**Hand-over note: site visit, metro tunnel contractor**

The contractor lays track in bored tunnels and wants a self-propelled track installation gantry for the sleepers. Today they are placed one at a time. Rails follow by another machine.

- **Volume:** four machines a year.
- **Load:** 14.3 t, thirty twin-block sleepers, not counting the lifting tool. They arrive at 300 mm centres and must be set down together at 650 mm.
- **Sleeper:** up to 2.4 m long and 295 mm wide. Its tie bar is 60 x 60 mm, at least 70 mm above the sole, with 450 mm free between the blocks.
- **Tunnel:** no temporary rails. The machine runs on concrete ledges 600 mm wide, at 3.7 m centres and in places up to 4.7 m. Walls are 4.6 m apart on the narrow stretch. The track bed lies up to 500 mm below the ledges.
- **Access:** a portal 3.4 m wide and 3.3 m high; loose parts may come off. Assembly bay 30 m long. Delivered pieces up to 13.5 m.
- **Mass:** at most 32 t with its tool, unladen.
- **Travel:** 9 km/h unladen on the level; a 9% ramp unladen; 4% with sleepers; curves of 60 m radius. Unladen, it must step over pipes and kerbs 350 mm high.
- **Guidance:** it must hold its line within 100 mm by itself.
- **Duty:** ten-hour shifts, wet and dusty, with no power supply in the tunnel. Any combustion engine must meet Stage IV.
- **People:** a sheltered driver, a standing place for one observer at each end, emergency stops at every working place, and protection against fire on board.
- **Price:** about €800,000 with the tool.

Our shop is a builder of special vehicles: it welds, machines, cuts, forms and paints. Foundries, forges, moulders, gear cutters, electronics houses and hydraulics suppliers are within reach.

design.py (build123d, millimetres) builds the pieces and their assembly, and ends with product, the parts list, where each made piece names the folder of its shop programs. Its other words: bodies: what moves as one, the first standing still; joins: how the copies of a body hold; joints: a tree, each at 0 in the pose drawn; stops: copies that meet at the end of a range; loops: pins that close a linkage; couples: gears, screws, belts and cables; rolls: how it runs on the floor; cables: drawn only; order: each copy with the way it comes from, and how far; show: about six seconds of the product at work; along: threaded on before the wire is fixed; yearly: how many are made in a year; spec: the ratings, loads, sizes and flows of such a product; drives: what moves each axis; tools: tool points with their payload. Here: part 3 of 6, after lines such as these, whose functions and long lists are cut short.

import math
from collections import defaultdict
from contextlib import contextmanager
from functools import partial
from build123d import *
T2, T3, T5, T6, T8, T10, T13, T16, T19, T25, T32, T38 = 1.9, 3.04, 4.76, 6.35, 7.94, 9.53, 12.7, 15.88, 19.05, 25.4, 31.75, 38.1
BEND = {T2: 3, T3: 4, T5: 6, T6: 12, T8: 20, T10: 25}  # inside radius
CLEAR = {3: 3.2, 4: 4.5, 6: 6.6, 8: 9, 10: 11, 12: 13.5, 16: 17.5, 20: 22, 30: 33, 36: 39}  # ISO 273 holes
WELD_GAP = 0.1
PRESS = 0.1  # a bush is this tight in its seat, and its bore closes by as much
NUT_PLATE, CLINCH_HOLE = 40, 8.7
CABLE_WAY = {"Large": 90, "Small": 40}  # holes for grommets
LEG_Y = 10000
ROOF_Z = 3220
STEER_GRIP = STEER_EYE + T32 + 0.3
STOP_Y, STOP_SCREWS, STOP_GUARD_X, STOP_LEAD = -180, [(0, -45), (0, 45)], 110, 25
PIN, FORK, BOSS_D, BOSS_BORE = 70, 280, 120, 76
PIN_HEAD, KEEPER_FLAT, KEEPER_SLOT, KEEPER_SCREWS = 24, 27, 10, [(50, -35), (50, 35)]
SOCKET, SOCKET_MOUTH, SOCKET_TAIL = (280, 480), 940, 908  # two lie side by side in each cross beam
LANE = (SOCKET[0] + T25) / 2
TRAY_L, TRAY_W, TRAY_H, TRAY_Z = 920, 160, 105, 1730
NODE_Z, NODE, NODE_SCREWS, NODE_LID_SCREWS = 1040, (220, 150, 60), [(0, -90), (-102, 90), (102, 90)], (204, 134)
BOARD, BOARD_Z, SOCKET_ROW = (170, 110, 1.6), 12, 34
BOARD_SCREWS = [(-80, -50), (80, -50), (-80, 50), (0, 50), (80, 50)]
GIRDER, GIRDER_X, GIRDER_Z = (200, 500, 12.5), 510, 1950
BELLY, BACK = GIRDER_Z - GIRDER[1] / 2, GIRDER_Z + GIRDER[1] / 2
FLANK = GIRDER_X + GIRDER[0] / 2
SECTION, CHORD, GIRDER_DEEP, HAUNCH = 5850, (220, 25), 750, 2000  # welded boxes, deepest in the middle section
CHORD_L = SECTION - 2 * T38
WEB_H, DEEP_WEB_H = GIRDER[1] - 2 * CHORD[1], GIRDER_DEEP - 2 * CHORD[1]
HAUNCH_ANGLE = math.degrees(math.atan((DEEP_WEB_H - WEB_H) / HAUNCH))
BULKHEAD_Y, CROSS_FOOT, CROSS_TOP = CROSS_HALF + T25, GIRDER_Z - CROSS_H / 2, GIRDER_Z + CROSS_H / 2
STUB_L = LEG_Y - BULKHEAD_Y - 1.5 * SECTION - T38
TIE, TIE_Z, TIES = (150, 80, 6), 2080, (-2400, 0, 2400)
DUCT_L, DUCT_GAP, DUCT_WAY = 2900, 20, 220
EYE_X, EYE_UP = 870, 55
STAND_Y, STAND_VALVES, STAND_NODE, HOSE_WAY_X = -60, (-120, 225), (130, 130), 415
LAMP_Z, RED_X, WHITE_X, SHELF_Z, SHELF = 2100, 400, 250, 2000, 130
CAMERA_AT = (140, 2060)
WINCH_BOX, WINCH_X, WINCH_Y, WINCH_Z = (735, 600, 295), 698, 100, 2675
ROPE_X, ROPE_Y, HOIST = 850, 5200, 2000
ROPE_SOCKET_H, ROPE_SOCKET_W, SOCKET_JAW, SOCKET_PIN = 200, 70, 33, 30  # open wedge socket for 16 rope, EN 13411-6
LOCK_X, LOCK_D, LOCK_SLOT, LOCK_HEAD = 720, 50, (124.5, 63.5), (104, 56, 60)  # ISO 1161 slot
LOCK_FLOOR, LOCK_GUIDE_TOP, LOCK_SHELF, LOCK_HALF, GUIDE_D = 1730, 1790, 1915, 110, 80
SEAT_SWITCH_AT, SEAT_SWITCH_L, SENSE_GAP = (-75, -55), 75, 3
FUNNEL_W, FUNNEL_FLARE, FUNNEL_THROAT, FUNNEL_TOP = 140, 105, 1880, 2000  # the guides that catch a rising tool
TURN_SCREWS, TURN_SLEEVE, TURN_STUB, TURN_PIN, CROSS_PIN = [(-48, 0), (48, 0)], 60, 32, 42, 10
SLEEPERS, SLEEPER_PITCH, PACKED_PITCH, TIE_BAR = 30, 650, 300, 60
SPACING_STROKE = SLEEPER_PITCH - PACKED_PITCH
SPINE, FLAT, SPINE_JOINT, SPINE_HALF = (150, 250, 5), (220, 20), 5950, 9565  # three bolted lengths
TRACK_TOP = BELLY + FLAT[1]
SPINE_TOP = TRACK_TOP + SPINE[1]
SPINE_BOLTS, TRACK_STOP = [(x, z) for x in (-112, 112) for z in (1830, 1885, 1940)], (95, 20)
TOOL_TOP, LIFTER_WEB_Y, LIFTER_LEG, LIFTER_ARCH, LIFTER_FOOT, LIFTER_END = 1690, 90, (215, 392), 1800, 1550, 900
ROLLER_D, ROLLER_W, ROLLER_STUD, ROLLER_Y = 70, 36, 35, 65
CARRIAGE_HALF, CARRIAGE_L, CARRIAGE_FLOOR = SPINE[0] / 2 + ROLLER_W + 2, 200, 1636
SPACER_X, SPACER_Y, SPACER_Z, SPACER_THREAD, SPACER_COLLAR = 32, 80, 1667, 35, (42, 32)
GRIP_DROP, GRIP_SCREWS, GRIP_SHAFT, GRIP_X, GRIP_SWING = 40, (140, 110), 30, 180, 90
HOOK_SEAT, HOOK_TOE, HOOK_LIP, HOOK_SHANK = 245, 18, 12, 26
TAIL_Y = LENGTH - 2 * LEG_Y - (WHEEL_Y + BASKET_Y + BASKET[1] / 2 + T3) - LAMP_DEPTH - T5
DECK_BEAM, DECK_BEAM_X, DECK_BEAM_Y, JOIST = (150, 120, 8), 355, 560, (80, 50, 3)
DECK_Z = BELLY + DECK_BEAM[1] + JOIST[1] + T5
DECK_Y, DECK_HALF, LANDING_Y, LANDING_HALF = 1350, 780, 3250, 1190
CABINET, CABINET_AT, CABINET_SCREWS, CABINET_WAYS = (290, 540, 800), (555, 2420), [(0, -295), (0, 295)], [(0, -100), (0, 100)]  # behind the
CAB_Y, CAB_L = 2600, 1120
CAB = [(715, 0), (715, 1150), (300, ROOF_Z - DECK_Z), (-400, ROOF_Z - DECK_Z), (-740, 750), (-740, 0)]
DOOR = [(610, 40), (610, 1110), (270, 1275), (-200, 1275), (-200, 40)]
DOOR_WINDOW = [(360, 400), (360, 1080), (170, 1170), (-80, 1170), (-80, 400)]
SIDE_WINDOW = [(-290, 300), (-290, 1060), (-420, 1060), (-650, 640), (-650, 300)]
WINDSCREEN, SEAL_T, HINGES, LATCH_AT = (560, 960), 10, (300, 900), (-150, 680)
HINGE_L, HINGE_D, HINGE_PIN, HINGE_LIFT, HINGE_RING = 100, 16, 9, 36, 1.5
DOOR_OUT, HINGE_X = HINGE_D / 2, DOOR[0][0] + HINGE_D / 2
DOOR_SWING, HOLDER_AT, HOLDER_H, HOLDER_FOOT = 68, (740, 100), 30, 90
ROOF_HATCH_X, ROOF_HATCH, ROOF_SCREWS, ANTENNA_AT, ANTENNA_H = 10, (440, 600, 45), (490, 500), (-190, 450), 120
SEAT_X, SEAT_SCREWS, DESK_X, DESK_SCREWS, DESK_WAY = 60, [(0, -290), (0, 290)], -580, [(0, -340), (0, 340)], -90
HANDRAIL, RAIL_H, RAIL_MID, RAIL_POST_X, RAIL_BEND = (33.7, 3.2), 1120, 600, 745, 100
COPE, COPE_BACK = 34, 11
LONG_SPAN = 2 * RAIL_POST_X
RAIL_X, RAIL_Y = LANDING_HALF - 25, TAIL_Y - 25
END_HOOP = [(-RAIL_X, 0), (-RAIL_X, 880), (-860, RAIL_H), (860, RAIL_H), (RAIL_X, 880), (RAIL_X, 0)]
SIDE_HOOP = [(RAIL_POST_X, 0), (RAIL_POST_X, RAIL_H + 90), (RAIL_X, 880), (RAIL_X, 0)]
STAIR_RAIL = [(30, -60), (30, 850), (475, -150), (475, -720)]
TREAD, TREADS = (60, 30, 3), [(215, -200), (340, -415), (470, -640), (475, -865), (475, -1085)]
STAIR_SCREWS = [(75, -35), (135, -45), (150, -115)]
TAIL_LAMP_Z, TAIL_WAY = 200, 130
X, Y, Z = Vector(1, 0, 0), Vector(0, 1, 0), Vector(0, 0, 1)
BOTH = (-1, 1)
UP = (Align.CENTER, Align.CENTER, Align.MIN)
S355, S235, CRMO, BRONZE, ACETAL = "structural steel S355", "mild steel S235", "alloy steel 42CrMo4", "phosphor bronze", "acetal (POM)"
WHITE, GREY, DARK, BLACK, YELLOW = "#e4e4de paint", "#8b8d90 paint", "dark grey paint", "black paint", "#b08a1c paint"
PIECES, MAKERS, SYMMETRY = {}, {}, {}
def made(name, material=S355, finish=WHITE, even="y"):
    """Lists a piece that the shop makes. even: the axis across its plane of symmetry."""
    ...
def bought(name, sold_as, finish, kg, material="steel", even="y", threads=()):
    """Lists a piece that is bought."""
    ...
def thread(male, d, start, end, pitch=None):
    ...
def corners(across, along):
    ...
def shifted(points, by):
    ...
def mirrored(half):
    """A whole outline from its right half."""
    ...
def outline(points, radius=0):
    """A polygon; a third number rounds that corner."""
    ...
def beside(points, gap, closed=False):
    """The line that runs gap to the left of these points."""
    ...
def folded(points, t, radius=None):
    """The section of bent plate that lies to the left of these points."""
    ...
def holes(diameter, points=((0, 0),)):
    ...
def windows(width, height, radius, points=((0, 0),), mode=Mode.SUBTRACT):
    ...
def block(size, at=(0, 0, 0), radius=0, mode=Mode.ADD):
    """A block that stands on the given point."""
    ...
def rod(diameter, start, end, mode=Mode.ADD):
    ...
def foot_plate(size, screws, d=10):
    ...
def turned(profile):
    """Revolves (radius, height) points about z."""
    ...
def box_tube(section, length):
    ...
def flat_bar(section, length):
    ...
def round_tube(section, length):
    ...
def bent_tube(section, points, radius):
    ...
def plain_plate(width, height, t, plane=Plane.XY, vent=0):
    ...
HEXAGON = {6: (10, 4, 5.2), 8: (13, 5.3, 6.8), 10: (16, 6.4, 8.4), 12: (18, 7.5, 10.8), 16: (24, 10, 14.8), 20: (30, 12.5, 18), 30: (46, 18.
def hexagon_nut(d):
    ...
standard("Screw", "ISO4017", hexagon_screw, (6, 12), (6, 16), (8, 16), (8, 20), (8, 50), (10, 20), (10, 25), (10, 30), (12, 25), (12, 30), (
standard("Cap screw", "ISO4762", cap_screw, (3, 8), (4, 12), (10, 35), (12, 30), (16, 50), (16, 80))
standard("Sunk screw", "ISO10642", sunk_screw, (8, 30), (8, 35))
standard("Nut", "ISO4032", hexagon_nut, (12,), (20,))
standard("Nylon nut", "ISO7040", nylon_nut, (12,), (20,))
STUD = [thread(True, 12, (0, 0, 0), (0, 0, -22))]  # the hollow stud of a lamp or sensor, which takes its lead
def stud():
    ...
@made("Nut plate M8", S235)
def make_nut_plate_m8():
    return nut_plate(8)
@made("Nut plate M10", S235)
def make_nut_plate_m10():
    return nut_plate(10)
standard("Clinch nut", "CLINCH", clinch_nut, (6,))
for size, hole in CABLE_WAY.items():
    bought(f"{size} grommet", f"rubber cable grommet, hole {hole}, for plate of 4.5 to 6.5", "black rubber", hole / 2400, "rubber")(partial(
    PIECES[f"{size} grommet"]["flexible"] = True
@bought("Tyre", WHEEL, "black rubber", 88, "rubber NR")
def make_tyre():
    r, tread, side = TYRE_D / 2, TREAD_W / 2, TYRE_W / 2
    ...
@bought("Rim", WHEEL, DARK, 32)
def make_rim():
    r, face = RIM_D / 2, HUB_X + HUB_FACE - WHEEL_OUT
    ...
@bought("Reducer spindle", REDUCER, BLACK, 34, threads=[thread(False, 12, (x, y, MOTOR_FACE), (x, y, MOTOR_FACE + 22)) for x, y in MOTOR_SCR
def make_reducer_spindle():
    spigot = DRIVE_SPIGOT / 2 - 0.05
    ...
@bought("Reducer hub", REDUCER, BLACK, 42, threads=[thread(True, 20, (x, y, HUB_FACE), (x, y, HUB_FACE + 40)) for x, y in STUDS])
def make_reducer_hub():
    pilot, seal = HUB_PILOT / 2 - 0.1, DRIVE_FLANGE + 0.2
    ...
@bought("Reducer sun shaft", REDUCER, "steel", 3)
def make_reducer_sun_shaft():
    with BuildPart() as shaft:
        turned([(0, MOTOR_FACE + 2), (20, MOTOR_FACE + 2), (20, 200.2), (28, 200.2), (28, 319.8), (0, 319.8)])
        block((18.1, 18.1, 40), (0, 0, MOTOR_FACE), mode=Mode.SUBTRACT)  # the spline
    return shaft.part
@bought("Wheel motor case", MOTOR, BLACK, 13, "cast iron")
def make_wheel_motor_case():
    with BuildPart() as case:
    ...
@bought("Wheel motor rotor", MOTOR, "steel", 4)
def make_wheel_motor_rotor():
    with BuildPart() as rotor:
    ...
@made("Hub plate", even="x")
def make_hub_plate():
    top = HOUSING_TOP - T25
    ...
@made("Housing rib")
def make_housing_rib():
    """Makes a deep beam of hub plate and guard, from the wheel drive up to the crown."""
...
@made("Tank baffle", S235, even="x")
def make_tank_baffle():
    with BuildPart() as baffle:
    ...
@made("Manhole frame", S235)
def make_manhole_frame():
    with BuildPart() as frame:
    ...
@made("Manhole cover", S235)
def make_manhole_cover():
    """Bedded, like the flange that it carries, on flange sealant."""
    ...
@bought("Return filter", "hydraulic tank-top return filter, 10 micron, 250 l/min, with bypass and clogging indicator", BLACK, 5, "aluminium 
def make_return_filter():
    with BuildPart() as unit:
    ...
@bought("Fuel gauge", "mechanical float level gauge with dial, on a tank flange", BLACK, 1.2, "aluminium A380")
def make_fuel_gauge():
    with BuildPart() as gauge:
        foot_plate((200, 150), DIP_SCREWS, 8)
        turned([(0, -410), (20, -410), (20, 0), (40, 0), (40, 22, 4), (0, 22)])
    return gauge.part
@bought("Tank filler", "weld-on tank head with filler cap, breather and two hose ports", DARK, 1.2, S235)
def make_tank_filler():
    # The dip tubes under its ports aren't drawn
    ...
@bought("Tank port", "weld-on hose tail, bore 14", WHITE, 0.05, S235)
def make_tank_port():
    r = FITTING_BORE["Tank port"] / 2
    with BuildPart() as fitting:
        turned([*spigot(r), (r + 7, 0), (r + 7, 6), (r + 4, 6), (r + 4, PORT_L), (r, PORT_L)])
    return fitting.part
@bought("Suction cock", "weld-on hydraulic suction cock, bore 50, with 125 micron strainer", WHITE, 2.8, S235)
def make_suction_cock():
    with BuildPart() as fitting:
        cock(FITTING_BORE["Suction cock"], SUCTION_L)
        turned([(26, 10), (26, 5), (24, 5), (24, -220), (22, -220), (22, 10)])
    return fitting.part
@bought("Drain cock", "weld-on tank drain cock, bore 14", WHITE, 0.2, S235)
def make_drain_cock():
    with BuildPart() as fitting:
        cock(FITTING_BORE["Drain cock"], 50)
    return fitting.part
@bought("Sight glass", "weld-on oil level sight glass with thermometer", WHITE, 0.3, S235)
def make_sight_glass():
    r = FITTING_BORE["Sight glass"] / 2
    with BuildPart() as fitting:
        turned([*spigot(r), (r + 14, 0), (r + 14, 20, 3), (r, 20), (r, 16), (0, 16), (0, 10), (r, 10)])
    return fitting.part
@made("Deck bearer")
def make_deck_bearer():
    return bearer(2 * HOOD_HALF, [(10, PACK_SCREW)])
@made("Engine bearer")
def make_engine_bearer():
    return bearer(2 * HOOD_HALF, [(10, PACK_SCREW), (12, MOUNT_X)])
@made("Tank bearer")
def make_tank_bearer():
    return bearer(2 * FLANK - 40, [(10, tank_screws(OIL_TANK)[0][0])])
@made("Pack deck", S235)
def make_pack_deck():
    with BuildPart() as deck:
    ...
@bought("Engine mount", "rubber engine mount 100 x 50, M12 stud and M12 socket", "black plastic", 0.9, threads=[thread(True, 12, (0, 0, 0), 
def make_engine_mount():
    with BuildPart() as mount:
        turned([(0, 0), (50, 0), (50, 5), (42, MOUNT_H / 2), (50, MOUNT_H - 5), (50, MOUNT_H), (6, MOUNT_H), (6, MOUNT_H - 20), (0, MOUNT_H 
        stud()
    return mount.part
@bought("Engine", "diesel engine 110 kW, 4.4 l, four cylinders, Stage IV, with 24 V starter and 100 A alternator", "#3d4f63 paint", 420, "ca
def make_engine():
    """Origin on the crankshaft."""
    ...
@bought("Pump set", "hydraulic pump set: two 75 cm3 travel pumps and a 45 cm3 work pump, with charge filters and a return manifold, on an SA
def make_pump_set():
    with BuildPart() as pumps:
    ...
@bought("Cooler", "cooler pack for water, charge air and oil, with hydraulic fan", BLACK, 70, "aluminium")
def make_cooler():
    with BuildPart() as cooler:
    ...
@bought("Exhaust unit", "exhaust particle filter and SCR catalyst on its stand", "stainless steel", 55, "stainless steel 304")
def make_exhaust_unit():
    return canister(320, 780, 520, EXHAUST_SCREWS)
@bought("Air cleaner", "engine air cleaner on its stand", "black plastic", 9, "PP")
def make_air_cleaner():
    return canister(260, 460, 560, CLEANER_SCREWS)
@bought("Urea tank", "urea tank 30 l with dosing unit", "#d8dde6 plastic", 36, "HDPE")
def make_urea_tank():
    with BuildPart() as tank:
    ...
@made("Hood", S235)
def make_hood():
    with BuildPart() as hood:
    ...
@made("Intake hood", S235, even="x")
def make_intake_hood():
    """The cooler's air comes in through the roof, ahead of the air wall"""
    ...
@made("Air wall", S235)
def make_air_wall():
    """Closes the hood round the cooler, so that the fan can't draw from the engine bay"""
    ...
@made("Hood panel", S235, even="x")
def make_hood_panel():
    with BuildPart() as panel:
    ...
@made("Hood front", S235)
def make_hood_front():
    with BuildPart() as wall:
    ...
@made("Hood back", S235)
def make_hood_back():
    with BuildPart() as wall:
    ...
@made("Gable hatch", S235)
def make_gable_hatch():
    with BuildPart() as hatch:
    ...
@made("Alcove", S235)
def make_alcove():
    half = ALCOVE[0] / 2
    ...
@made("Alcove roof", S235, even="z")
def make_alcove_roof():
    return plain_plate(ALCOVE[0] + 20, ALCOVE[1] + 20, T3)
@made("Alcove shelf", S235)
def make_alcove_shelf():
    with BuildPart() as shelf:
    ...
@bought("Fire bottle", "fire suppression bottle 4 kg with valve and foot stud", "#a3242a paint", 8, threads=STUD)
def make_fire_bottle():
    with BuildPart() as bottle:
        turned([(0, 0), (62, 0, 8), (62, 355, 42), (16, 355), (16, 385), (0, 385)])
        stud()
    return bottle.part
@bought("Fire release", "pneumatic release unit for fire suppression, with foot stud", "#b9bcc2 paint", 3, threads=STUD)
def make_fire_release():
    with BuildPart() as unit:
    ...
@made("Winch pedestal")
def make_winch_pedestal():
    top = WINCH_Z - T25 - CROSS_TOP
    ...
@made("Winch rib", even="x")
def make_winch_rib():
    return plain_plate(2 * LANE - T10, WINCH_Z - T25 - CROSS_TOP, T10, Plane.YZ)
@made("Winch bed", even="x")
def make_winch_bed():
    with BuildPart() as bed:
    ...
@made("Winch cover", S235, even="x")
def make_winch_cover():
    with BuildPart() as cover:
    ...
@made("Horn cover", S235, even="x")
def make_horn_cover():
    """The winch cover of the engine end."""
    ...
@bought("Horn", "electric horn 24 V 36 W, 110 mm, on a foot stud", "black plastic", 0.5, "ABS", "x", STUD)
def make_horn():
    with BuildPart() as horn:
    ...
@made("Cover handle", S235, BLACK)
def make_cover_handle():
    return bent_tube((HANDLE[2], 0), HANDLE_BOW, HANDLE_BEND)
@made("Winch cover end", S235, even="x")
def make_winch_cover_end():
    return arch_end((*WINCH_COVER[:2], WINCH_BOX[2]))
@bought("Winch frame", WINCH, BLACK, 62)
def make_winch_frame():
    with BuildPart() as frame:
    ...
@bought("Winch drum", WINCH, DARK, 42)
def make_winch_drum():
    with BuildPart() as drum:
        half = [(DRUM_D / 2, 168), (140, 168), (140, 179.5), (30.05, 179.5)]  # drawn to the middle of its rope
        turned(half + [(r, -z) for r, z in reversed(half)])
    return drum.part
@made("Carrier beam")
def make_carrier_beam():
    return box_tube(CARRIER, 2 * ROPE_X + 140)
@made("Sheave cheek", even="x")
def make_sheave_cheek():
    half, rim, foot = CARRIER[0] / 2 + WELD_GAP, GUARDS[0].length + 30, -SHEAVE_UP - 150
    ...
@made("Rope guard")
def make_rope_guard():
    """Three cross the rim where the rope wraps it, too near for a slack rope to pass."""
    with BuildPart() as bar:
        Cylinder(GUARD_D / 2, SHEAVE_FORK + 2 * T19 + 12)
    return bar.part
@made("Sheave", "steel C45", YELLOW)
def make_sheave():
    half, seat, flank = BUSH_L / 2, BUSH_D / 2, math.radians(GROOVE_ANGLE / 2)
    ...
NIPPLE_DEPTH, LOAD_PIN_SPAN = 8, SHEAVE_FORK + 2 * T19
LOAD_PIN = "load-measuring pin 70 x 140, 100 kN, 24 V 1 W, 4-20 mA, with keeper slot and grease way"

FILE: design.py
@bought("Load pin", LOAD_PIN, "stainless steel", 4, "stainless steel 420", threads=[thread(False, 10, (0, 0, PIN_HEAD), (0, 0, PIN_HEAD - NIPPLE_DEPTH), 1)])
def make_load_pin():
    with BuildPart() as pin:
        add(pivot_pin(LOAD_PIN_SPAN))
        rod(10, (0, 0, PIN_HEAD), (0, 0, PIN_HEAD - NIPPLE_DEPTH), Mode.SUBTRACT)
    return pin.part


@made("Rope eye", finish=GREY, even="x")
def make_rope_eye():
    return pad_eye(SOCKET_PIN, LIFTER_WEB_Y + 5, T32)


WEDGE_SOCKET = "open wedge socket for 16 mm wire rope, jaw 33, with its plain 30 mm bolt"


@bought("Rope socket", WEDGE_SOCKET, YELLOW, 4, "cast steel")
def make_rope_socket():
    with BuildPart() as socket:
        extrude(Plane.YZ * outline(mirrored([(25, 15), (45, 40), (45, 120), (25, ROPE_SOCKET_H)]), 8), ROPE_SOCKET_W / 2, both=True)
        block((SOCKET_JAW, 100, 110), mode=Mode.SUBTRACT)
        rod(SOCKET_PIN, (-50, 0, EYE_UP), (50, 0, EYE_UP), Mode.SUBTRACT)
    return socket.part


@bought("Socket bolt", WEDGE_SOCKET, "zinc steel", 0.5, threads=[thread(True, 20, (0, 0, -ROPE_SOCKET_W), (0, 0, -ROPE_SOCKET_W - 30))])
def make_socket_bolt():
    r = SOCKET_PIN / 2 - 0.1
    with BuildPart() as bolt:
        turned([(0, 0), (r, 0), (r, 1 - ROPE_SOCKET_W), (r - 1, -ROPE_SOCKET_W), (10, -ROPE_SOCKET_W), (10, -ROPE_SOCKET_W - 30), (0, -ROPE_SOCKET_W - 30)])
        with BuildSketch():
            RegularPolygon(20.5, 6, major_radius=False)
        extrude(amount=8)
    return bolt.part


@made("Tool guide", even="x")
def make_tool_guide():
    """A pair on each girder draws the lifter in before the locks' cones reach their slots."""
    mouth = (LOCK_HALF + FUNNEL_FLARE, BELLY + CHORD[1] + 2)
    with BuildPart() as guide:
        extrude(Plane.YZ * folded([(LOCK_HALF, FUNNEL_TOP), (LOCK_HALF, FUNNEL_THROAT), mouth], T10), FUNNEL_W / 2, both=True)
    return guide.part


@made("Lock cheek")
def make_lock_cheek():
    root, top = FLANK - LOCK_X, LOCK_SHELF - LOCK_FLOOR
    with BuildPart() as cheek:
        with BuildSketch(Plane.XZ):
            add(outline([(root, -4), (72, -4, 10), (72, top + 15, 20), (root, top + 200)]))
            windows(80, 90, 20, [(0, top - 65)])  # for the cross pin
        extrude(amount=T10 / 2, both=True)
    return cheek.part


def lock_plate(t, bore, *patterns):
    with BuildPart() as plate:
        with BuildSketch():
            add(outline([(FLANK - LOCK_X, -LOCK_HALF), (64, -LOCK_HALF), (64, LOCK_HALF), (FLANK - LOCK_X, LOCK_HALF)]))
            holes(bore)
            for d, points in patterns:
                holes(d, points)
        extrude(amount=t / 2, both=True)
    return plate.part


@made("Lock floor", even="z")
def make_lock_floor():
    return lock_plate(T19, GUIDE_D, (12, [SEAT_SWITCH_AT]), (CLEAR[8], corners(80, 170)))  # the switch, and drains


@made("Lock shelf", even="z")
def make_lock_shelf():
    return lock_plate(T13, 56, (10, TURN_SCREWS))


@bought("Seat switch", "inductive proximity sensor M12x1 with lock nut, 24 V 0.3 W, range 4 mm, IP69", "stainless steel", 0.04, "stainless steel 304", threads=[thread(True, 12, (0, 0, 0), (0, 0, LOCK_FLOOR + T19 - BELLY - SENSE_GAP), 1)])
def make_seat_switch():
    with BuildPart() as switch:
        Cylinder(6, SEAT_SWITCH_L, align=UP)
        with BuildSketch(Plane.XY.offset(LOCK_FLOOR + T19 - BELLY - SENSE_GAP)):
            RegularPolygon(8.5, 6, major_radius=False)
        extrude(amount=4)
    return switch.part


@made("Lock guide", BRONZE, "bronze")
def make_lock_guide():
    bore, seat, collar = (LOCK_D + PRESS) / 2, (GUIDE_D + PRESS) / 2, LOCK_GUIDE_TOP - LOCK_FLOOR - T19
    with BuildPart() as guide:
        turned([(bore + 1, -collar), (47, -collar), (48, 1 - collar), (48, 0), (seat, 0), (seat, 28), (seat - 0.7, 30), (bore + 1, 30), (bore, 29), (bore, 1 - collar)])
    return guide.part


LOCK_Z = TOOL_TOP - T16 - 0.5  # the head's bearing face
LOCK_SHANK, LOCK_THREAD = LOCK_GUIDE_TOP - LOCK_Z, 40


@made("Twist lock", CRMO, "zinc steel")
def make_twist_lock():
    """Its head bears on z = 0 and lies along y when locked; its cone leads the spreader in."""
    r, stub, top, end = LOCK_D / 2 - 0.03, TURN_STUB / 2 - 0.03, LOCK_SHELF - 22 - LOCK_Z, LOCK_SHANK + LOCK_THREAD
    with BuildPart() as lock:
        head = [(0, -LOCK_HEAD[2]), (8, -LOCK_HEAD[2]), (LOCK_HEAD[0] / 2, -18), (LOCK_HEAD[0] / 2, 0)]
        screw = [(16.5, LOCK_SHANK), (16.5, LOCK_SHANK + 4), (18, LOCK_SHANK + 4), (18, end - 1.5), (16.5, end)]  # M36 x 2 with its relief
        turned([*head, (r, 0), (r, LOCK_SHANK - 1), (r - 1, LOCK_SHANK), *screw, (stub, end), (stub, top - 1), (stub - 1, top), (0, top)])
        Box(LOCK_HEAD[1], 200, 600, mode=Mode.INTERSECT)
        rod(CROSS_PIN, (0, -30, LOCK_SHELF - TURN_PIN - LOCK_Z), (0, 30, LOCK_SHELF - TURN_PIN - LOCK_Z), Mode.SUBTRACT)
    return lock.part


@bought("Lock nut", "self-locking collar nut M36x2", "zinc steel", 0.5, threads=[thread(False, 36, (0, 0, 0), (0, 0, HEXAGON[36][2]))])
def make_lock_nut():
    with BuildPart() as nut:
        add(hexagon_nut(36))
        turned([(18, 0), (38, 0), (38, 7), (18, 7)])
    return nut.part


TURNER = "hydraulic quarter-turn rack actuator 400 N m, 160 bar, with end switches and lock valve"


@bought("Turner case", TURNER, BLACK, 3.6)
def make_turner_case():
    with BuildPart() as case:
        foot_plate((124, 90), TURN_SCREWS)
        block((64, 90, 85), radius=8)
        rod(60, (0, -55, 50), (0, 55, 50))
        rod(44.1, (0, 0, 0), (0, 0, 20), Mode.SUBTRACT)
        rod(52, (0, 0, 19.9), (0, 0, 60.1), Mode.SUBTRACT)
    return case.part


@bought("Turner shaft", TURNER, "steel", 1.3)
def make_turner_shaft():
    with BuildPart() as shaft:
        turned([(0, 60), (25, 60), (25, 20), (22, 20), (22, -TURN_SLEEVE), (TURN_STUB / 2, -TURN_SLEEVE), (TURN_STUB / 2, -20), (0, -20)])
        rod(CROSS_PIN, (0, -30, -TURN_PIN), (0, 30, -TURN_PIN), Mode.SUBTRACT)
    return shaft.part


@bought("Cross pin", "heavy spring pin ISO 8752 10 x 45", "blackened spring steel", 0.018, "spring steel")
def make_cross_pin():
    with BuildPart() as pin:
        turned([(3, -22.5), (4.5, -22.5), (5, -20.5), (5, 20.5), (4.5, 22.5), (3, 22.5)])
    return pin.part


# ---------------------------------------------------------------- Sleeper spreader

LIFTER_IN, LIFTER_OUT = LIFTER_WEB_Y - T25 / 2, LIFTER_WEB_Y + T25 / 2
# Where each length of the spine's half begins and ends
RUNS = {
    "Track": (0, SPINE_JOINT),
    "End track": (SPINE_JOINT, SPINE_HALF),
    "Spine back": (0, SPINE_JOINT - T32),
    "Spine": (0, ROPE_Y - LIFTER_OUT),
    "Spine spacer": (ROPE_Y - LIFTER_IN, ROPE_Y + LIFTER_IN),
    "Spine stub": (ROPE_Y + LIFTER_OUT, SPINE_JOINT - T32),
    "Spine end": (SPINE_JOINT + T32, SPINE_HALF),
}
RUN_L, RUN_Y = {name: end - start for name, (start, end) in RUNS.items()}, {name: sum(ends) / 2 for name, ends in RUNS.items()}


@made("Track", finish=GREY)
def make_track():
    return flat_bar(FLAT, RUN_L["Track"])


@made("End track", finish=GREY, even="x")
def make_end_track():
    with BuildPart() as track:
        add(flat_bar(FLAT, RUN_L["End track"]))
        with Locations(*mirrored([(TRACK_STOP[0], RUN_L["End track"] / 2 - TRACK_STOP[1])])):
            Hole(6)
    return track.part


@made("Spine back", finish=GREY)
def make_spine_back():
    return flat_bar(FLAT, RUN_L["Spine back"])


@made("Spine", finish=GREY)
def make_spine():
    return box_tube(SPINE, RUN_L["Spine"])


@made("Spine spacer", finish=GREY)
def make_spine_spacer():
    return box_tube(SPINE, RUN_L["Spine spacer"])


@made("Spine stub", finish=GREY)
def make_spine_stub():
    return box_tube(SPINE, RUN_L["Spine stub"])


@made("Spine end", finish=GREY)
def make_spine_end():
    return box_tube(SPINE, RUN_L["Spine end"])


ROLLER_WAY = [(SPINE[0] / 2, TRACK_TOP), (SPINE[0] / 2, LIFTER_ARCH, 6)]


@made("Spine flange", finish=GREY)
def make_spine_flange():
    with BuildPart() as flange:
        with BuildSketch(Plane.XZ):
            add(outline(mirrored([*ROLLER_WAY, (150, LIFTER_ARCH, 15), (150, SPINE_TOP + 30, 15)])))
            holes(CLEAR[20], SPINE_BOLTS)
        extrude(amount=T32 / 2, both=True)
    return flange.part


@made("Lifter web", finish=GREY)
def make_lifter_web():
    """The carriages pass through its arch; its shoulders lead it in between the girders."""
    inner, outer = LIFTER_LEG
    with BuildPart() as web:
        with BuildSketch(Plane.XZ):
            under = [*ROLLER_WAY, (inner, LIFTER_ARCH, 50), (inner, LIFTER_FOOT, 90), (outer + 40, LIFTER_FOOT), (LIFTER_END, TOOL_TOP - 60, 15)]
            over = [(LIFTER_END, TOOL_TOP), (outer, TOOL_TOP, 8), (outer, SPINE_TOP - 140, 40), (outer - 85, SPINE_TOP, 20)]
            add(outline(mirrored(under + over)))
        extrude(amount=T25 / 2, both=True)
    return web.part


@made("Lifter top", finish=GREY)
def make_lifter_top():
    with BuildPart() as plate:
        with BuildSketch():
            add(outline([(FLANK, -LIFTER_IN), (LIFTER_END, -LIFTER_IN), (LIFTER_END, LIFTER_IN), (FLANK, LIFTER_IN)]))
            windows(*LOCK_SLOT, 20, [(LOCK_X, 0)])
        extrude(amount=-T16)
    return plate.part


@made("Row anchor", finish=GREY)
def make_row_anchor():
    """Holds the middle carriage, from which the row opens both ways."""
    with BuildPart() as anchor:
        with BuildSketch(Plane.XZ):
            add(outline([(-10, BELLY), (-10, CARRIAGE_FLOOR + 3, 10), (90, CARRIAGE_FLOOR + 3, 10), (90, BELLY)]))
            holes(SPACER_THREAD + 1, [(SPACER_X, SPACER_Z)])
        extrude(amount=T16 / 2, both=True)
    return anchor.part


ROLLER_Z, GRIP_Z = TRACK_TOP + ROLLER_D / 2, CARRIAGE_FLOOR - T8 - GRIP_DROP


@made("Carriage", finish=GREY)
def make_carriage():
    half = CARRIAGE_HALF + T8
    with BuildPart() as carriage:
        extrude(Plane.XZ * folded(mirrored([(-half, ROLLER_Z + 35), (-half, CARRIAGE_FLOOR - T8)]), T8), CARRIAGE_L / 2, both=True)
        for k in BOTH:
            rod(ROLLER_STUD + WELD_GAP, (-half, k * ROLLER_Y, ROLLER_Z), (half, k * ROLLER_Y, ROLLER_Z), Mode.SUBTRACT)
        with Locations(*[(x, y, CARRIAGE_FLOOR) for x, y in corners(*GRIP_SCREWS)]):
            Hole(5)
    return carriage.part


@bought("Track roller", "weld-on combined track roller 70 x 36 with side roller, stud 35, 8 kN", "steel", 0.8, S355)
def make_track_roller():
    # Its tyre and side roller turn on needles; drawn as one
    r = ROLLER_D / 2
    with BuildPart() as roller:
        turned([(0, -T8), (ROLLER_STUD / 2, -T8), (ROLLER_STUD / 2, 0), (24, 0), (24, 8), (r, 8, 2), (r, 31, 4), (12, 31), (8, ROLLER_W), (0, ROLLER_W)])
    return roller.part


@made("Carriage plate", finish=GREY)
def make_carriage_plate():
    """Takes the barrel of one spacing cylinder and the rod of the next, and keeps the carriage from lifting."""
    with BuildPart() as plate:
        with BuildSketch(Plane.XZ):
            add(outline(mirrored([(CARRIAGE_HALF, CARRIAGE_FLOOR, BEND[T8] + 2), (CARRIAGE_HALF, BELLY - 2)])))
            holes(SPACER_THREAD + 1, [(SPACER_X, SPACER_Z)])
            holes(CLEAR[12], [(-SPACER_X, SPACER_Z)])
        extrude(amount=T13 / 2, both=True)
    return plate.part


SPACING_RAM = "hydraulic cylinder 25/16 x 350, ported collar and M35x1.5 on the barrel, M12 rod end, 250 bar"
SPACER_FLOOR, SPACER_PISTON, SPACER_REACH, SPACER_NECK, RING_NUT = -150, 30, PACKED_PITCH - T13, 42, (52, 8)


@bought("Spacing barrel", SPACING_RAM, BLACK, 1.7, threads=[thread(True, SPACER_THREAD, (0, 0, 0), (0, 0, -SPACER_NECK), 1.5)])
def make_spacing_barrel():
    gland = SPACER_FLOOR + SPACER_PISTON + SPACING_STROKE
    with BuildPart() as barrel:
        barrel_tube(25, 33, 16, SPACER_FLOOR - 15, SPACER_FLOOR, gland, gland + 35)
        turned([(16, -SPACER_NECK), (SPACER_THREAD / 2, -SPACER_NECK), (SPACER_THREAD / 2, 0), (SPACER_COLLAR[0] / 2, 0), (SPACER_COLLAR[0] / 2, SPACER_COLLAR[1]), (16, SPACER_COLLAR[1])])
    return barrel.part


@bought("Spacing rod", SPACING_RAM, "chrome", 0.8, threads=[thread(True, 12, (0, 0, SPACER_REACH), (0, 0, SPACER_REACH + 32))])
def make_spacing_rod():
    with BuildPart() as ram:
        piston_rod(25, 16, SPACER_FLOOR, SPACER_PISTON, SPACER_REACH)
        rod(24, (0, 0, SPACER_REACH - 5), (0, 0, SPACER_REACH))
        rod(12, (0, 0, SPACER_REACH), (0, 0, SPACER_REACH + 32))
    return ram.part


@bought("Barrel nut", "slotted round nut KM7, M35x1.5", "zinc steel", 0.06, threads=[thread(False, SPACER_THREAD, (0, 0, 0), (0, 0, RING_NUT[1]), 1.5)])
def make_barrel_nut():
    with BuildPart() as nut:
        with BuildSketch():
            Circle(RING_NUT[0] / 2)
            holes(SPACER_THREAD)
            with PolarLocations(RING_NUT[0] / 2, 4):
                Rectangle(4, 5, mode=Mode.SUBTRACT)
        extrude(amount=RING_NUT[1])
    return nut.part


GRIP_TURNER = "hydraulic quarter-turn vane actuator 40 N m at 40 bar, 30 mm through shaft for 5 kN at each end, with lock valve and end switches"
GRIP_BODY = (76, 200)


@bought("Grip case", GRIP_TURNER, BLACK, 3.2, "aluminium")
def make_grip_case():
    """Its foot lies on z = 0, and its shaft along x."""
    half = GRIP_BODY[1] / 2
    with BuildPart() as case:
        foot_plate((GRIP_SCREWS[0] + 30, GRIP_SCREWS[1] + 30), corners(*GRIP_SCREWS))
        rod(GRIP_BODY[0], (-half, 0, GRIP_DROP), (half, 0, GRIP_DROP))
        rod(GRIP_SHAFT, (-half, 0, GRIP_DROP), (half, 0, GRIP_DROP), Mode.SUBTRACT)
        rod(52, (-25.1, 0, GRIP_DROP), (25.1, 0, GRIP_DROP), Mode.SUBTRACT)
    return case.part


@bought("Grip shaft", GRIP_TURNER, "steel", 2.4)
def make_grip_shaft():
    r, end = GRIP_SHAFT / 2 - 0.03, GRIP_X + 16
    with BuildPart() as shaft:
        half = [(22, 25), (r, 25), (r, end - 1), (r - 1, end), (0, end)]
        turned(half + [(p, -z) for p, z in reversed(half)])
        for k in BOTH:
            rod(CROSS_PIN, (-r, 0, k * GRIP_X), (r, 0, k * GRIP_X), Mode.SUBTRACT)
    return shaft.part


HOOK_HUB = 27

@made("Grip hook", finish=GREY, even="x")
def make_grip_hook():
    """Swings in under the tie bar, clear of the floor. The bar then lies plumb under the shaft and behind the lip, until the sleeper is set down."""
    jaw = TIE_BAR / 2 + 5
    back, sole = -jaw - HOOK_SHANK, -HOOK_SEAT - HOOK_TOE
    with BuildPart() as hook:
        with BuildSketch(Plane.YZ):
            outer = [(HOOK_HUB, HOOK_HUB, 15), (-HOOK_HUB, HOOK_HUB, 15), (-HOOK_HUB, -20), (back, -110, 40), (back, sole, 25), (jaw + 14, sole, 12)]
            toe = [(jaw + 14, HOOK_LIP - HOOK_SEAT, 4), (jaw + 3, HOOK_LIP - HOOK_SEAT, 3), (jaw, -HOOK_SEAT, 4), (-jaw, -HOOK_SEAT, 5)]
            add(outline([*outer, *toe, (-jaw, -120, 40), (HOOK_HUB, -25, 20)]))
            holes(GRIP_SHAFT)
        extrude(amount=T19 / 2, both=True)
        rod(CROSS_PIN, (0, -HOOK_HUB, 0), (0, HOOK_HUB, 0), Mode.SUBTRACT)
    return hook.part


# ---------------------------------------------------------------- Cab end

LANDING_JOISTS = (LANDING_Y + JOIST[0] / 2, TAIL_Y - JOIST[0] / 2)
STAIR_YS = (LANDING_Y + JOIST[0] - T10 / 2, TAIL_Y - JOIST[0] + T10 / 2)


@made("Deck gusset", even="x")
def make_deck_gusset():
    start, end = DECK_BEAM_Y - BULKHEAD_Y, DECK_Y - BULKHEAD_Y - 20
    with BuildPart() as gusset:
        with BuildSketch(Plane.YZ):
            add(outline([(0, 5), (end, 5), (end, 130), (start + 40, GIRDER[1]), (0, GIRDER[1])]))
            windows(TRAY_W + 30, 370, 12, [(TRAY_Y - BULKHEAD_Y, 208)])
        extrude(amount=T10 / 2, both=True)
    return gusset.part


@made("Deck beam")
def make_deck_beam():
    return box_tube(DECK_BEAM, TAIL_Y - DECK_BEAM_Y)


@made("Deck beam cap", S235)
def make_deck_beam_cap():
    return plain_plate(*DECK_BEAM[:2], T5, Plane.XZ)


@made("Deck joist", S235)
def make_deck_joist():
    return box_tube(JOIST, 2 * DECK_HALF)


@made("Landing joist", S235)
def make_landing_joist():
    return box_tube(JOIST, 2 * LANDING_HALF)


DECK_UNITS = [("Control cabinet", CABINET_AT, CABINET_SCREWS), ("Seat", (SEAT_X, CAB_Y), SEAT_SCREWS), ("Desk", (DESK_X, CAB_Y), DESK_SCREWS)]
DECK_SCREWS = [point for _, at, screws in DECK_UNITS for point in shifted(screws, at)]
DECK_WAYS = {"Large": shifted(CABINET_WAYS, CABINET_AT), "Small": [(DESK_X + DESK_WAY, CAB_Y)]}


@made("Cab deck", S235)
def make_cab_deck():
    with BuildPart() as deck:
        with BuildSketch():
            add(outline(mirrored([(DECK_HALF, DECK_Y, 15), (DECK_HALF, LANDING_Y)])))
            holes(CLEAR[10], DECK_SCREWS)
            for size, points in DECK_WAYS.items():
                holes(CABLE_WAY[size], points)
        extrude(amount=-T5)
    return deck.part


@made("Landing", S235, even="z")
def make_landing():
    """Its paint, and that of treads and rungs, is sanded against slipping."""
    depth = TAIL_Y - LANDING_Y
    with BuildPart() as landing:
        with BuildSketch():
            Rectangle(2 * LANDING_HALF, depth)
            holes(CABLE_WAY["Small"], [(CABINET_AT[0], depth / 2 - TAIL_WAY)])
            x, y, _ = HOLDER_SITE.at(0, 0, -T8 / 2) - TAIL.at(0, LANDING_Y + depth / 2, 0)
            with Locations((x, y)):  # the door holder's tab stands in this slot
                Rectangle(HOLDER_FOOT + WELD_GAP, T8 + WELD_GAP, rotation=-DOOR_SWING, mode=Mode.SUBTRACT)
        extrude(amount=T5 / 2, both=True)
    return landing.part


TAIL_FITTINGS = [*[(name, x, TAIL_LAMP_Z) for name, x in LAMPS], ("Beacon", 0, TAIL_LAMP_Z - 40), ("Camera", -CAMERA_AT[0], TAIL_LAMP_Z - 40)]


@made("Tail board", S235)
def make_tail_board():
    with BuildPart() as board:
        with BuildSketch(Plane.XZ):
            add(outline(mirrored([(LANDING_HALF, -JOIST[1] - T5), (LANDING_HALF, 150, 10), (RED_X + 90, 150, 10), (RED_X + 90, TAIL_LAMP_Z + 70, 20)])))
            holes(CLEAR[12], [(x, z) for _, x, z in TAIL_FITTINGS])
        extrude(amount=T5 / 2, both=True)
    return board.part


@made("End hoop")
def make_end_hoop():
    return bent_tube(HANDRAIL, END_HOOP, RAIL_BEND)


@made("Side hoop")
def make_side_hoop():
    return bent_tube(HANDRAIL, SIDE_HOOP, RAIL_BEND)


@made("Stair rail")
def make_stair_rail():
    return bent_tube(HANDRAIL, STAIR_RAIL, RAIL_BEND)


@made("Rail cap", S235)
def make_rail_cap():
    with BuildPart() as cap:
        Cylinder(HANDRAIL[0] / 2, T3)
    return cap.part


def copes(span):
    """Centres of the hole saw at a rail's two ends, when the tubes that it meets are span apart."""
    play = (COPE - HANDRAIL[0]) / 2
    return [-play, span + play]


def coped_rail(span, foot=False):
    start = 0 if foot else COPE_BACK
    with BuildPart() as rail:
        with Locations((0, 0, start)):
            add(round_tube(HANDRAIL, span - COPE_BACK - start))
        for z in copes(span)[foot:]:
            rod(COPE, (-COPE, 0, z), (COPE, 0, z), Mode.SUBTRACT)
    return rail.part


@made("Rail post")
def make_rail_post():
    return coped_rail(RAIL_H, foot=True)


@made("Long knee rail")
def make_long_knee_rail():
    return coped_rail(LONG_SPAN)


@made("Short knee rail")
def make_short_knee_rail():
    return coped_rail(RAIL_X - RAIL_POST_X)


@made("Stair bracket")
def make_stair_bracket():
    with BuildPart() as bracket:
        with BuildSketch(Plane.XZ):
            add(outline([(-200, -T5), (-200, -70, 20), (80, -70, 20), (130, -145, 15), (185, -145, 15), (185, -80, 15), (145, -T5, 15)]))
            holes(12, STAIR_SCREWS)
        extrude(amount=T13 / 2, both=True)
    return bracket.part


@made("Stair stringer")
def make_stair_stringer():
    with BuildPart() as stringer:
        with BuildSketch(Plane.XZ):
            add(outline([(5, 0), (5, -80, 10), (90, -80, 20), (435, -660, 40), (435, -1115, 10), (515, -1115, 10), (515, -620, 60), (150, 0, 40)]))
            holes(CLEAR[12], STAIR_SCREWS)
        extrude(amount=T10 / 2, both=True)
    return stringer.part


@made("Stair tread", S235)
def make_stair_tread():
    return box_tube(TREAD, STAIR_YS[1] - STAIR_YS[0] - T10)


def windscreen_plane():
    top, sill = (Vector(x, 0, z) for x, z in CAB[3:5])
    return Plane((top + sill) / 2, x_dir=top - sill, z_dir=(top - sill).cross(Y))


@made("Cab shell", S235)
def make_cab_shell():
    with BuildPart() as shell:
        extrude(Plane.XZ * folded(CAB, T3), CAB_L / 2, both=True)
        with BuildSketch(windscreen_plane()):
            RectangleRounded(*WINDSCREEN, 50)
        extrude(amount=10, both=True, mode=Mode.SUBTRACT)
        with BuildSketch(Plane.XY.offset(ROOF_Z - DECK_Z)):
            windows(ROOF_HATCH[0] - 100, ROOF_HATCH[1] - 200, 30, [(ROOF_HATCH_X, 0)], Mode.ADD)
            with Locations(*shifted(corners(*ROOF_SCREWS), (ROOF_HATCH_X, 0))):
                Circle(CLINCH_HOLE / 2)
            with Locations(ANTENNA_AT):
                Circle(CLEAR[12] / 2)
        extrude(amount=-T3, mode=Mode.SUBTRACT)
    return shell.part


@made("Roof hatch", S235)
def make_roof_hatch():
    """A hat over the cab's vent, open at both ends."""
    half = ROOF_HATCH[0] / 2
    with BuildPart() as hatch:
        extrude(Plane.XZ * folded(mirrored([(half + 45, T3), (half, T3), (half, ROOF_HATCH[2])]), T3), ROOF_HATCH[1] / 2, both=True)
        with Locations(*corners(*ROOF_SCREWS)):
            Hole(CLEAR[6] / 2)
    return hatch.part


@bought("Antenna", "stub antenna for the radio remote control, M12 stud", "black plastic", 0.08, "ABS", threads=STUD)
def make_antenna():
    with BuildPart() as antenna:
        turned([(0, 0), (16, 0), (14, 15), (5, 25), (3, ANTENNA_H), (0, ANTENNA_H)])
        stud()
    return antenna.part


def cab_wall(opening):
    with BuildPart() as wall:
        with BuildSketch(Plane.XZ):
            add(outline([(x, z, BEND[T3] + T3 if z else 0) for x, z in CAB]))
            add(outline(opening, 40), mode=Mode.SUBTRACT)
            add(outline(SIDE_WINDOW, 40), mode=Mode.SUBTRACT)
        extrude(amount=T3 / 2, both=True)
    return wall.part


@made("Cab window wall", S235)
def make_cab_window_wall():
    return cab_wall(DOOR_WINDOW)


@made("Cab door wall", S235)
def make_cab_door_wall():
    return cab_wall(beside(DOOR, 20, closed=True))


@made("Cab door", S235)
def make_cab_door():
    with BuildPart() as door:
        with BuildSketch(Plane.XZ):
            add(outline(DOOR, 30))
            add(outline(DOOR_WINDOW, 40), mode=Mode.SUBTRACT)
            holes(CLEAR[20], [LATCH_AT])
        extrude(amount=T3 / 2, both=True)
    return door.part


@made("Door seal", "foam", "black rubber")
def make_door_seal():
    with BuildPart() as seal:
        with BuildSketch(Plane.XZ):
            add(outline(beside(DOOR, 2, closed=True), 30))
            add(outline(beside(DOOR, 18, closed=True), 40), mode=Mode.SUBTRACT)
        extrude(amount=-SEAL_T)
    return seal.part


def pane(window):
    with BuildPart() as glass:
        extrude(Plane.XZ * outline(beside(window, -15, closed=True), 55), 3, both=True)
    return glass.part


@bought("Door glass", "toughened safety glass 6 mm, 470 x 800, cut to shape", "clear", 5.3, "glass")
def make_door_glass():
    return pane(DOOR_WINDOW)


@bought("Side glass", "toughened safety glass 6 mm, 390 x 790, cut to shape", "clear", 3.8, "glass")
def make_side_glass():
    return pane(SIDE_WINDOW)


@bought("Windscreen", "laminated safety glass 6 mm, 590 x 990", "clear", 8.7, "glass")
def make_windscreen():
    with BuildPart() as glass:
        with BuildSketch():
            RectangleRounded(WINDSCREEN[0] + 30, WINDSCREEN[1] + 30, 65)
        extrude(amount=6)
    return glass.part


HINGE = "weld-on bullet hinge 16 x 100, 90 kg a pair"
LATCH = "quarter-turn door latch with L-handle, M20 body, with stops and detents"


def on_hinge(y):
    return 0, y, HINGE_D / 2


def hinge_barrel(side):
    with BuildPart() as barrel:
        rod(HINGE_D, on_hinge(side * HINGE_RING / 2), on_hinge(side * HINGE_L / 2))
        fillet(barrel.edges().filter_by(GeomType.CIRCLE).sort_by(Axis.Y, reverse=side < 0)[-1], 0.36 * HINGE_D)
    return barrel.part


@bought("Hinge pin half", HINGE, WHITE, 0.0928, S235)
def make_hinge_pin_half():
    with BuildPart() as half:
        add(hinge_barrel(-1))
        rod(HINGE_PIN, on_hinge(-HINGE_RING), on_hinge(HINGE_LIFT))
        chamfer(half.edges().filter_by(GeomType.CIRCLE).sort_by(Axis.Y)[-1], 0.15 * HINGE_PIN)
    return half.part


@bought("Hinge socket half", HINGE, WHITE, 0.0571, S235)
def make_hinge_socket_half():
    with BuildPart() as half:
        add(hinge_barrel(1))
        rod(HINGE_PIN + 0.2, on_hinge(0), on_hinge(HINGE_LIFT + 1), Mode.SUBTRACT)
    return half.part


@bought("Hinge ring", HINGE, "brass", 0.00175, "brass")
def make_hinge_ring():
    half = HINGE_RING / 2 - 0.02
    with BuildPart() as ring:
        rod(HINGE_D, on_hinge(-half), on_hinge(half))
        rod(HINGE_PIN + 0.2, on_hinge(-half), on_hinge(half), Mode.SUBTRACT)
    return ring.part


@bought("Latch body", LATCH, "black plastic", 0.06, "zinc", threads=[thread(True, 20, (0, 0, 0), (0, 0, -24))])
def make_latch_body():
    with BuildPart() as body:
        turned([(6.05, -24), (10, -24), (10, 0), (17, 0), (15, 6), (6.05, 6)])
    return body.part


@bought("Latch handle", LATCH, "black plastic", 0.12, "zinc", threads=[thread(False, 6, (0, 0, -27), (0, 0, -12))])
def make_latch_handle():
    with BuildPart() as handle:
        turned([(0, -24.1), (6, -24.1), (6, 6.1), (12, 6.1), (12, 40), (0, 40)])
        block((110, 18, 12), (-50, 0, 28), 6)
        block((8, 8, 3), (0, 0, -27))
        rod(6, (0, 0, -27), (0, 0, -12), Mode.SUBTRACT)
    return handle.part


@bought("Latch tongue", "cranked cam with inside release lever for a quarter-turn latch, 8 mm square", "zinc steel", 0.14)
def make_latch_tongue():
    behind = -DOOR_OUT - 1.5 * T3 - 0.1
    with BuildPart() as tongue:
        extrude(Plane.XZ * folded([(70, behind - 5), (32, behind - 5), (22, -24.1), (-80, -24.1)], 3, 2), 18, both=True)
        with Locations((52, 0, behind - 5)):
            Cone(17.5, 2, 5, align=UP)  # its ramp draws the door in
        Box(8.1, 8.1, 100, mode=Mode.SUBTRACT)
    return tongue.part


@made("Holder tab", S235)
def make_holder_tab():
    with BuildPart() as tab:
        with BuildSketch():
            half = [(-HOLDER_AT[1] - T5, HOLDER_FOOT / 2), (-HOLDER_AT[1], HOLDER_FOOT / 2), (30, 28, 20)]
            add(outline([(x, -y, *r) for x, y, *r in half] + half[::-1]))
            holes(CLEAR[12])
        extrude(amount=-T8)
    return tab.part


@bought("Door holder", "magnetic door holder 50 mm in a rubber buffer, 80 N, M12 stud", "black plastic", 0.15, threads=STUD)
def make_door_holder():
    with BuildPart() as holder:
        turned([(0, 0), (25, 0), (23, HOLDER_H, 4), (0, HOLDER_H)])
        stud()
    return holder.part


GLAND_Z = 40


def gland_recess(diameter, x, y):
    rod(diameter, (x, y, 0), (x, y, GLAND_Z), Mode.SUBTRACT)


@bought("Control cabinet", "control cabinet 24 V 60 W with safety controller, stop contactors, fuses, video switch, tilt sensor and radio receiver on a pull-out rack", WHITE, 55)
def make_control_cabinet():
    """Its door faces the cab's door."""
    front = CABINET[1] / 2
    with BuildPart() as cabinet:
        foot_plate((CABINET[0], CABINET[1] + 90), CABINET_SCREWS)
        block(CABINET, radius=8)
        block((CABINET[0] - 20, 20, CABINET[2] - 50), (0, front, 30), 4)
        rod(30, (-100, front, 420), (-100, front + 25, 420))
        for way in CABINET_WAYS:
            gland_recess(140, *way)
    return cabinet.part


@bought("Seat", "sprung driver's seat with belt", "black plastic", 28, "PP")
def make_seat():
    with BuildPart() as seat:
        foot_plate((360, 620), SEAT_SCREWS)
        block((320, 340, 210), radius=30)
        side = [(-260, 200, 30), (230, 200, 40), (330, 860, 40), (230, 880, 40), (140, 320, 50), (-260, 330, 50)]
        extrude(Plane.XZ * outline(side), 240, both=True)
    return seat.part


DESK_H, DESK_ARM_Y, JOYSTICK_X, DESK_STOP = 600, 260, 320, (430, -260)  # joysticks 550 and stop button 440 ahead of the backrest


@bought("Desk", "driver's desk 24 V 20 W with display and two joysticks, CAN", DARK, 24, threads=[thread(False, 6, (x, y, DESK_H), (x, y, DESK_H - 14)) for x, y in shifted(STOP_SCREWS, DESK_STOP)])
def make_desk():
    with BuildPart() as desk:
        foot_plate((280, 720), DESK_SCREWS)
        block((280, 640, DESK_H), radius=25)
        block((400, 400, DESK_H - 60), (160, 0, 10), 25, Mode.SUBTRACT)  # knee well
        block((35, 280, 190), (20, 0, DESK_H), 8)
        for side, reach in zip(BOTH, (DESK_STOP[0] + 50, JOYSTICK_X + 40)):
            block((reach, 120, 80), (reach / 2, side * DESK_ARM_Y, DESK_H - 80), 15)
            rod(16, (JOYSTICK_X, side * DESK_ARM_Y, DESK_H), (JOYSTICK_X, side * DESK_ARM_Y, DESK_H + 70))
            rod(40, (JOYSTICK_X, side * DESK_ARM_Y, DESK_H + 70), (JOYSTICK_X, side * DESK_ARM_Y, DESK_H + 160))
        for x, y in shifted(STOP_SCREWS, DESK_STOP):
            rod(6, (x, y, DESK_H), (x, y, DESK_H - 14), Mode.SUBTRACT)
        gland_recess(70, DESK_WAY, 0)
    return desk.part


# ---------------------------------------------------------------- Placing copies, in the order of assembly

PLACES, BODIES = defaultdict(list), defaultdict(list, frame=[])
JOINS, JOINTS, LOOPS, COUPLES, STOPS, DRIVES, WHEELS, HOOKS, CABLES, ORDER = ([] for _ in range(10))
BENCHES = [ORDER]


def step(copies, moves):
    """One step of the order; moves lead from the copies' place outward."""
    way = {"path": moves} if len(moves) > 1 else {"from": moves[0].normalized(), "travel": moves[0].length}
    BENCHES[-1].append({"put": copies, **way})

class Site:
    """Axes on one body. Left and right, near and far are mirrored sites."""

    def __init__(self, body, origin=Vector(), axes=(X, Y, Z)):
        self.body, self.origin, self.axes = body, origin, axes
        self.hand = "right" if axes[0].cross(axes[1]).dot(axes[2]) > 0 else "left"

    def way(self, local):
        return sum((axis * amount for axis, amount in zip(self.axes, Vector(local))), Vector())

    def at(self, *local):
        return self.origin + self.way(Vector(*local))

    def spot(self, *local):
        return self.body, self.at(*local)

    def site(self, to=(0, 0, 0), x=X, y=Y, z=Z, body=None):
        return Site(body or self.body, self.at(to), tuple(map(self.way, (x, y, z))))

    def tilted(self, to, degrees, body=None):
        return self.site(to, X, Y.rotate(Axis.X, degrees), Z.rotate(Axis.X, degrees), body)

    def copy(self, piece, at=(0, 0, 0), x=None, y=None, z=None, **joins):
        """Places a copy with its own axes along x, y and z, and lists its joins."""
        if z is None:
            z = Z if y is None or abs(y.Z) < 0.5 else X.cross(y)
        if x is None:
            x = y.cross(z) if y is not None else X if abs(z.X) < 0.5 else Z
        axes = dict(zip("xyz", map(self.way, (x, z.cross(x), z))))
        if self.hand == "left":
            axes[SYMMETRY[piece]] *= -1
        PLACES[piece].append(Plane(self.at(at), axes["x"], axes["z"]).location)
        name = f"{piece}-{len(PLACES[piece])}"
        BODIES[self.body].append(name)
        for kind, others in joins.items():
            JOINS.extend([name, other, kind] for other in ([others] if isinstance(others, str) else others))
        return name

    def bring(self, copies, come):
        step(copies, [self.way(move) for move in (come if isinstance(come, list) else [come])])

    def put(self, piece, at=(0, 0, 0), come=Z * 300, **how):
        name = self.copy(piece, at, **how)
        self.bring([name], come)
        return name

    def screws(self, piece, points, height, come=Z * 100, z=Z):
        """A pattern of screws or nuts that bear at this height."""
        names = [self.copy(piece, (x, y, height), z=z) for x, y in points]
        self.bring(names, come)
        return names

    def captive_nuts(self, d, points, t, sheet):
        """Behind a sheet that is too thin to tap, its face on z = 0: clinch nuts in covers, nut plates under decks."""
        kind, join = ("Clinch nut", "press") if d == 6 else ("Nut plate", "weld")
        JOINS.extend([nut, sheet, join] for nut in self.screws(f"{kind} M{d}", points, -t, Z * -30, -Z))

    def grommets(self, size, points, sheet):
        self.bring([self.copy(f"{size} grommet", point, snap=sheet) for point in points], Z * -700)

    @contextmanager
    def bench(self, name, come):
        """What is built aside, and then brought in as one."""
        BENCHES.append([])
        yield
        steps = BENCHES.pop()
        BENCHES[-1].append({"group": name, "steps": steps})
        self.bring(["@" + name], come)

    def joint(self, name, kind, on, axis, **more):
        JOINTS.append({"name": name, "type": kind, "on": on.body, "moves": self.body, "at": self.origin, "axis": self.way(axis), **more})

    def loop(self, other, at, axis):
        LOOPS.append({"between": [self.body, other.body], "at": self.at(at), "axis": self.way(axis)})


FRAME = Site("frame")
PACK = FRAME.site((0, -LEG_Y, 0))
TAIL = FRAME.site((0, LEG_Y, 0))
DECK = TAIL.site((0, 0, DECK_Z))
ENDS = {"front": PACK.site(y=-Y), "rear": TAIL}
SIDES = {"left": -1, "right": 1}


def drive(joint, by, rated, peak, speed):
    # Wheels and winches have spring brakes; the "brake" of a cylinder or turner is its lock valve
    DRIVES.append({"joint": joint, "by": by, "rated": rated, "peak": peak, "speed": speed, "brake": True})


def stud_mount(site, piece, wall, nut_comes=Z * -40):
    site.put(piece, come=Z * 40)
    site.put("Nut M12", (0, 0, -wall), nut_comes, z=-Z)


def bolt_down(site, piece, screws, screw="Screw M10x20", foot=10, come=Z * 1200, screws_come=Z * 40):
    name = site.put(piece, come=come)
    site.screws(screw, screws, foot, screws_come)
    return name


def pivot(site, y, z, way=1, span=FORK, piece="Pivot pin"):
    """A pin from outside, its keeper above or below it, and the keeper's screws."""
    face = site.site((span / 2 + T19, y, z), Z * way, Y, X)
    face.put(piece, come=Z * (span + 100))
    face.put("Keeper", come=[X * 10, Z * 100])
    face.screws("Screw M10x25", KEEPER_SCREWS, T10)


def clipped_pin(site, plate):
    """A headed pin, pressed up through its plate, and its circlip."""
    pin = site.put("Steering pin", come=Z * -90, press=plate)
    site.put("Circlip", (0, 0, STEER_GRIP + 0.05), Z * 150, snap=pin)


def node(site, name, come):
    """A sealed box with its input and output board."""
    with site.bench(f"{name} node", come):
        site.put("Node box")
        site.put("Node board", (0, 0, BOARD_Z), Z * 100)
        site.screws("Cap screw M3x8", BOARD_SCREWS, BOARD_Z + BOARD[2])
        bolt_down(site.site((0, 0, NODE[2])), "Node lid", corners(*NODE_LID_SCREWS), "Cap screw M4x12", 4, Z * 100)
    site.screws("Screw M6x12", NODE_SCREWS, 6, come)
    return site


# Welds are MAG fillet or butt welds, right through at the chords. Splice bolts and wheel nuts hold by their preload; other screws are class 8.8 and, like plain nuts, set with thread locker.
def weld_girder(site, name, deep):
    """One box; the site is the middle of its belly, with y toward the machine's end. Gives its plates."""
    flank, half = (GIRDER[0] - T6) / 2, CHORD_L / 2
    with site.bench(name, X * 300):
        belly = site.put("Girder chord", (0, 0, CHORD[1] / 2))
        if deep:
            middle, stations = GIRDER_DEEP / 2, TIES
            plates = [("Deep web", k * half / 2, middle) for k in BOTH]
        else:
            middle, stations = GIRDER[1] / 2, [*TIES, *[ROPE_Y - SECTION + k * (LOCK_HALF + T10 / 2) for k in BOTH]]
            plates = [("Haunch web", -half, CHORD[1]), ("Level web", HAUNCH / 2, middle)]
        inner = [site.put(piece, (-flank, y, z), weld=belly) for piece, y, z in plates]
        walls = [site.put("Deep diaphragm" if deep else "Girder diaphragm", (0, y, middle), X * 300, weld=[belly, inner[y > TIES[0]]]) for y in stations]
        outer = [site.put(piece, (flank, y, z), X * 100, weld=[belly, *behind]) for (piece, y, z), behind in zip(plates, (walls[:1], walls[1:]))]
        JOINS.extend([*webs, "weld"] for webs in (inner, outer))
        if deep:
            backs = [site.put("Girder chord", (0, 0, GIRDER_DEEP - CHORD[1] / 2), weld=inner + outer)] * 2
        else:
            over_webs = CHORD[1] + (WEB_H + DEEP_WEB_H + CHORD[1] / math.cos(math.radians(HAUNCH_ANGLE))) / 2
            backs = [site.tilted((0, HAUNCH / 2 - half, over_webs), -HAUNCH_ANGLE).put("Haunch chord", weld=[inner[0], outer[0]])]
            backs.append(site.put("Level chord", (0, HAUNCH / 2, GIRDER[1] - CHORD[1] / 2), weld=[inner[1], outer[1], *backs]))
        for k, *ends in zip(BOTH, inner, outer, backs):
            site.put("Deep splice flange" if deep or k < 0 else "Splice flange", (0, k * (half + T38 / 2), 0), Y * 100 * k, weld=[belly, *ends])
    return {"inner": inner, "outer": outer, "back": backs[1]}


def build_girder_section(name, place):
    site = FRAME.site((0, place * SECTION, BELLY), y=Y * (place or 1))
    with site.bench(f"{name} girder section", Y * 300):
        left = weld_girder(site.site((-GIRDER_X, 0, 0), -X), f"{name} left girder", not place)
        ties = [site.put("Girder tie", (0, y, TIE_Z - BELLY), X * 100, y=X, weld=left["inner"][y > TIES[0]]) for y in TIES]
        right = weld_girder(site.site((GIRDER_X, 0, 0)), f"{name} right girder", not place)
        JOINS.extend([tie, right["inner"][y > TIES[0]], "weld"] for tie, y in zip(ties, TIES))
        for end, under in zip(BOTH, (ties[:2], ties[1:])):
            site.site(y=Y * end).put("Pipe duct", (0, (DUCT_L + DUCT_GAP) / 2, TIE_Z + TIE[1] / 2 - BELLY), Z * 500, weld=under)
    return left, right


def bolt_splice(y, depth):
    face = FRAME.site((0, y, BELLY), X, Z, -Y * math.copysign(1, y))
    bolts = mirrored(shifted(splice_bolts(depth), (GIRDER_X, 0)))
    face.screws("Splice bolt", bolts, T38, Z * 140)
    face.screws("Splice nut", bolts, -T38, Z * -60, -Z)


def weld_end_frame(end):
    """The cross beam with its two sockets, stubs and winch pedestals; gives its top flange and its outer bulkhead."""
    sole = end.put("Cross sole", (0, 0, CROSS_FOOT + T38 / 2))
    inside = [end.put("Cross web", (0, 0, GIRDER_Z), weld=sole)]
    for side in BOTH:
        lane = end.site((0, 0, GIRDER_Z), X * side, Y * side)
        inside.append(lane.put("Socket cap", (-SOCKET_TAIL - T32 / 2, LANE, 0), X * -100, weld=[sole, inside[0]]))
    top = end.put("Cross flange", (0, 0, CROSS_TOP - T38 / 2), weld=inside)
    walls = [end.put("Bulkhead", (0, k * (BULKHEAD_Y - T25 / 2), GIRDER_Z), Y * 100 * k, weld=[sole, top]) for k in BOTH]
    end.put("Valve stand", (0, STAND_Y + T13 / 2, CROSS_TOP), weld=top)
    for side in BOTH:
        half = end.site(x=X * side)
        stub = half.put("Girder stub", (GIRDER_X, -BULKHEAD_Y - STUB_L / 2, GIRDER_Z), Y * -100, weld=walls[0])
        half.put("Splice flange", (GIRDER_X, -BULKHEAD_Y - STUB_L - T38 / 2, BELLY), Y * -100, weld=stub)
        plates = []
        for k, wall in zip(BOTH, walls):
            half.put("Lashing eye", (EYE_X, k * (BULKHEAD_Y - T19 / 2), CROSS_FOOT), Z * -100, weld=wall)
            plates.append(half.put("Winch pedestal", (WINCH_X, k * LANE, CROSS_TOP), weld=top))
        rib = half.put("Winch rib", (WINCH_X - 150, 0, (CROSS_TOP + WINCH_Z - T25) / 2), Z * 500, weld=[*plates, top])
        half.put("Winch bed", (WINCH_X, WINCH_Y, WINCH_Z - T25 / 2), weld=[*plates, rib])
    return top, walls[1]
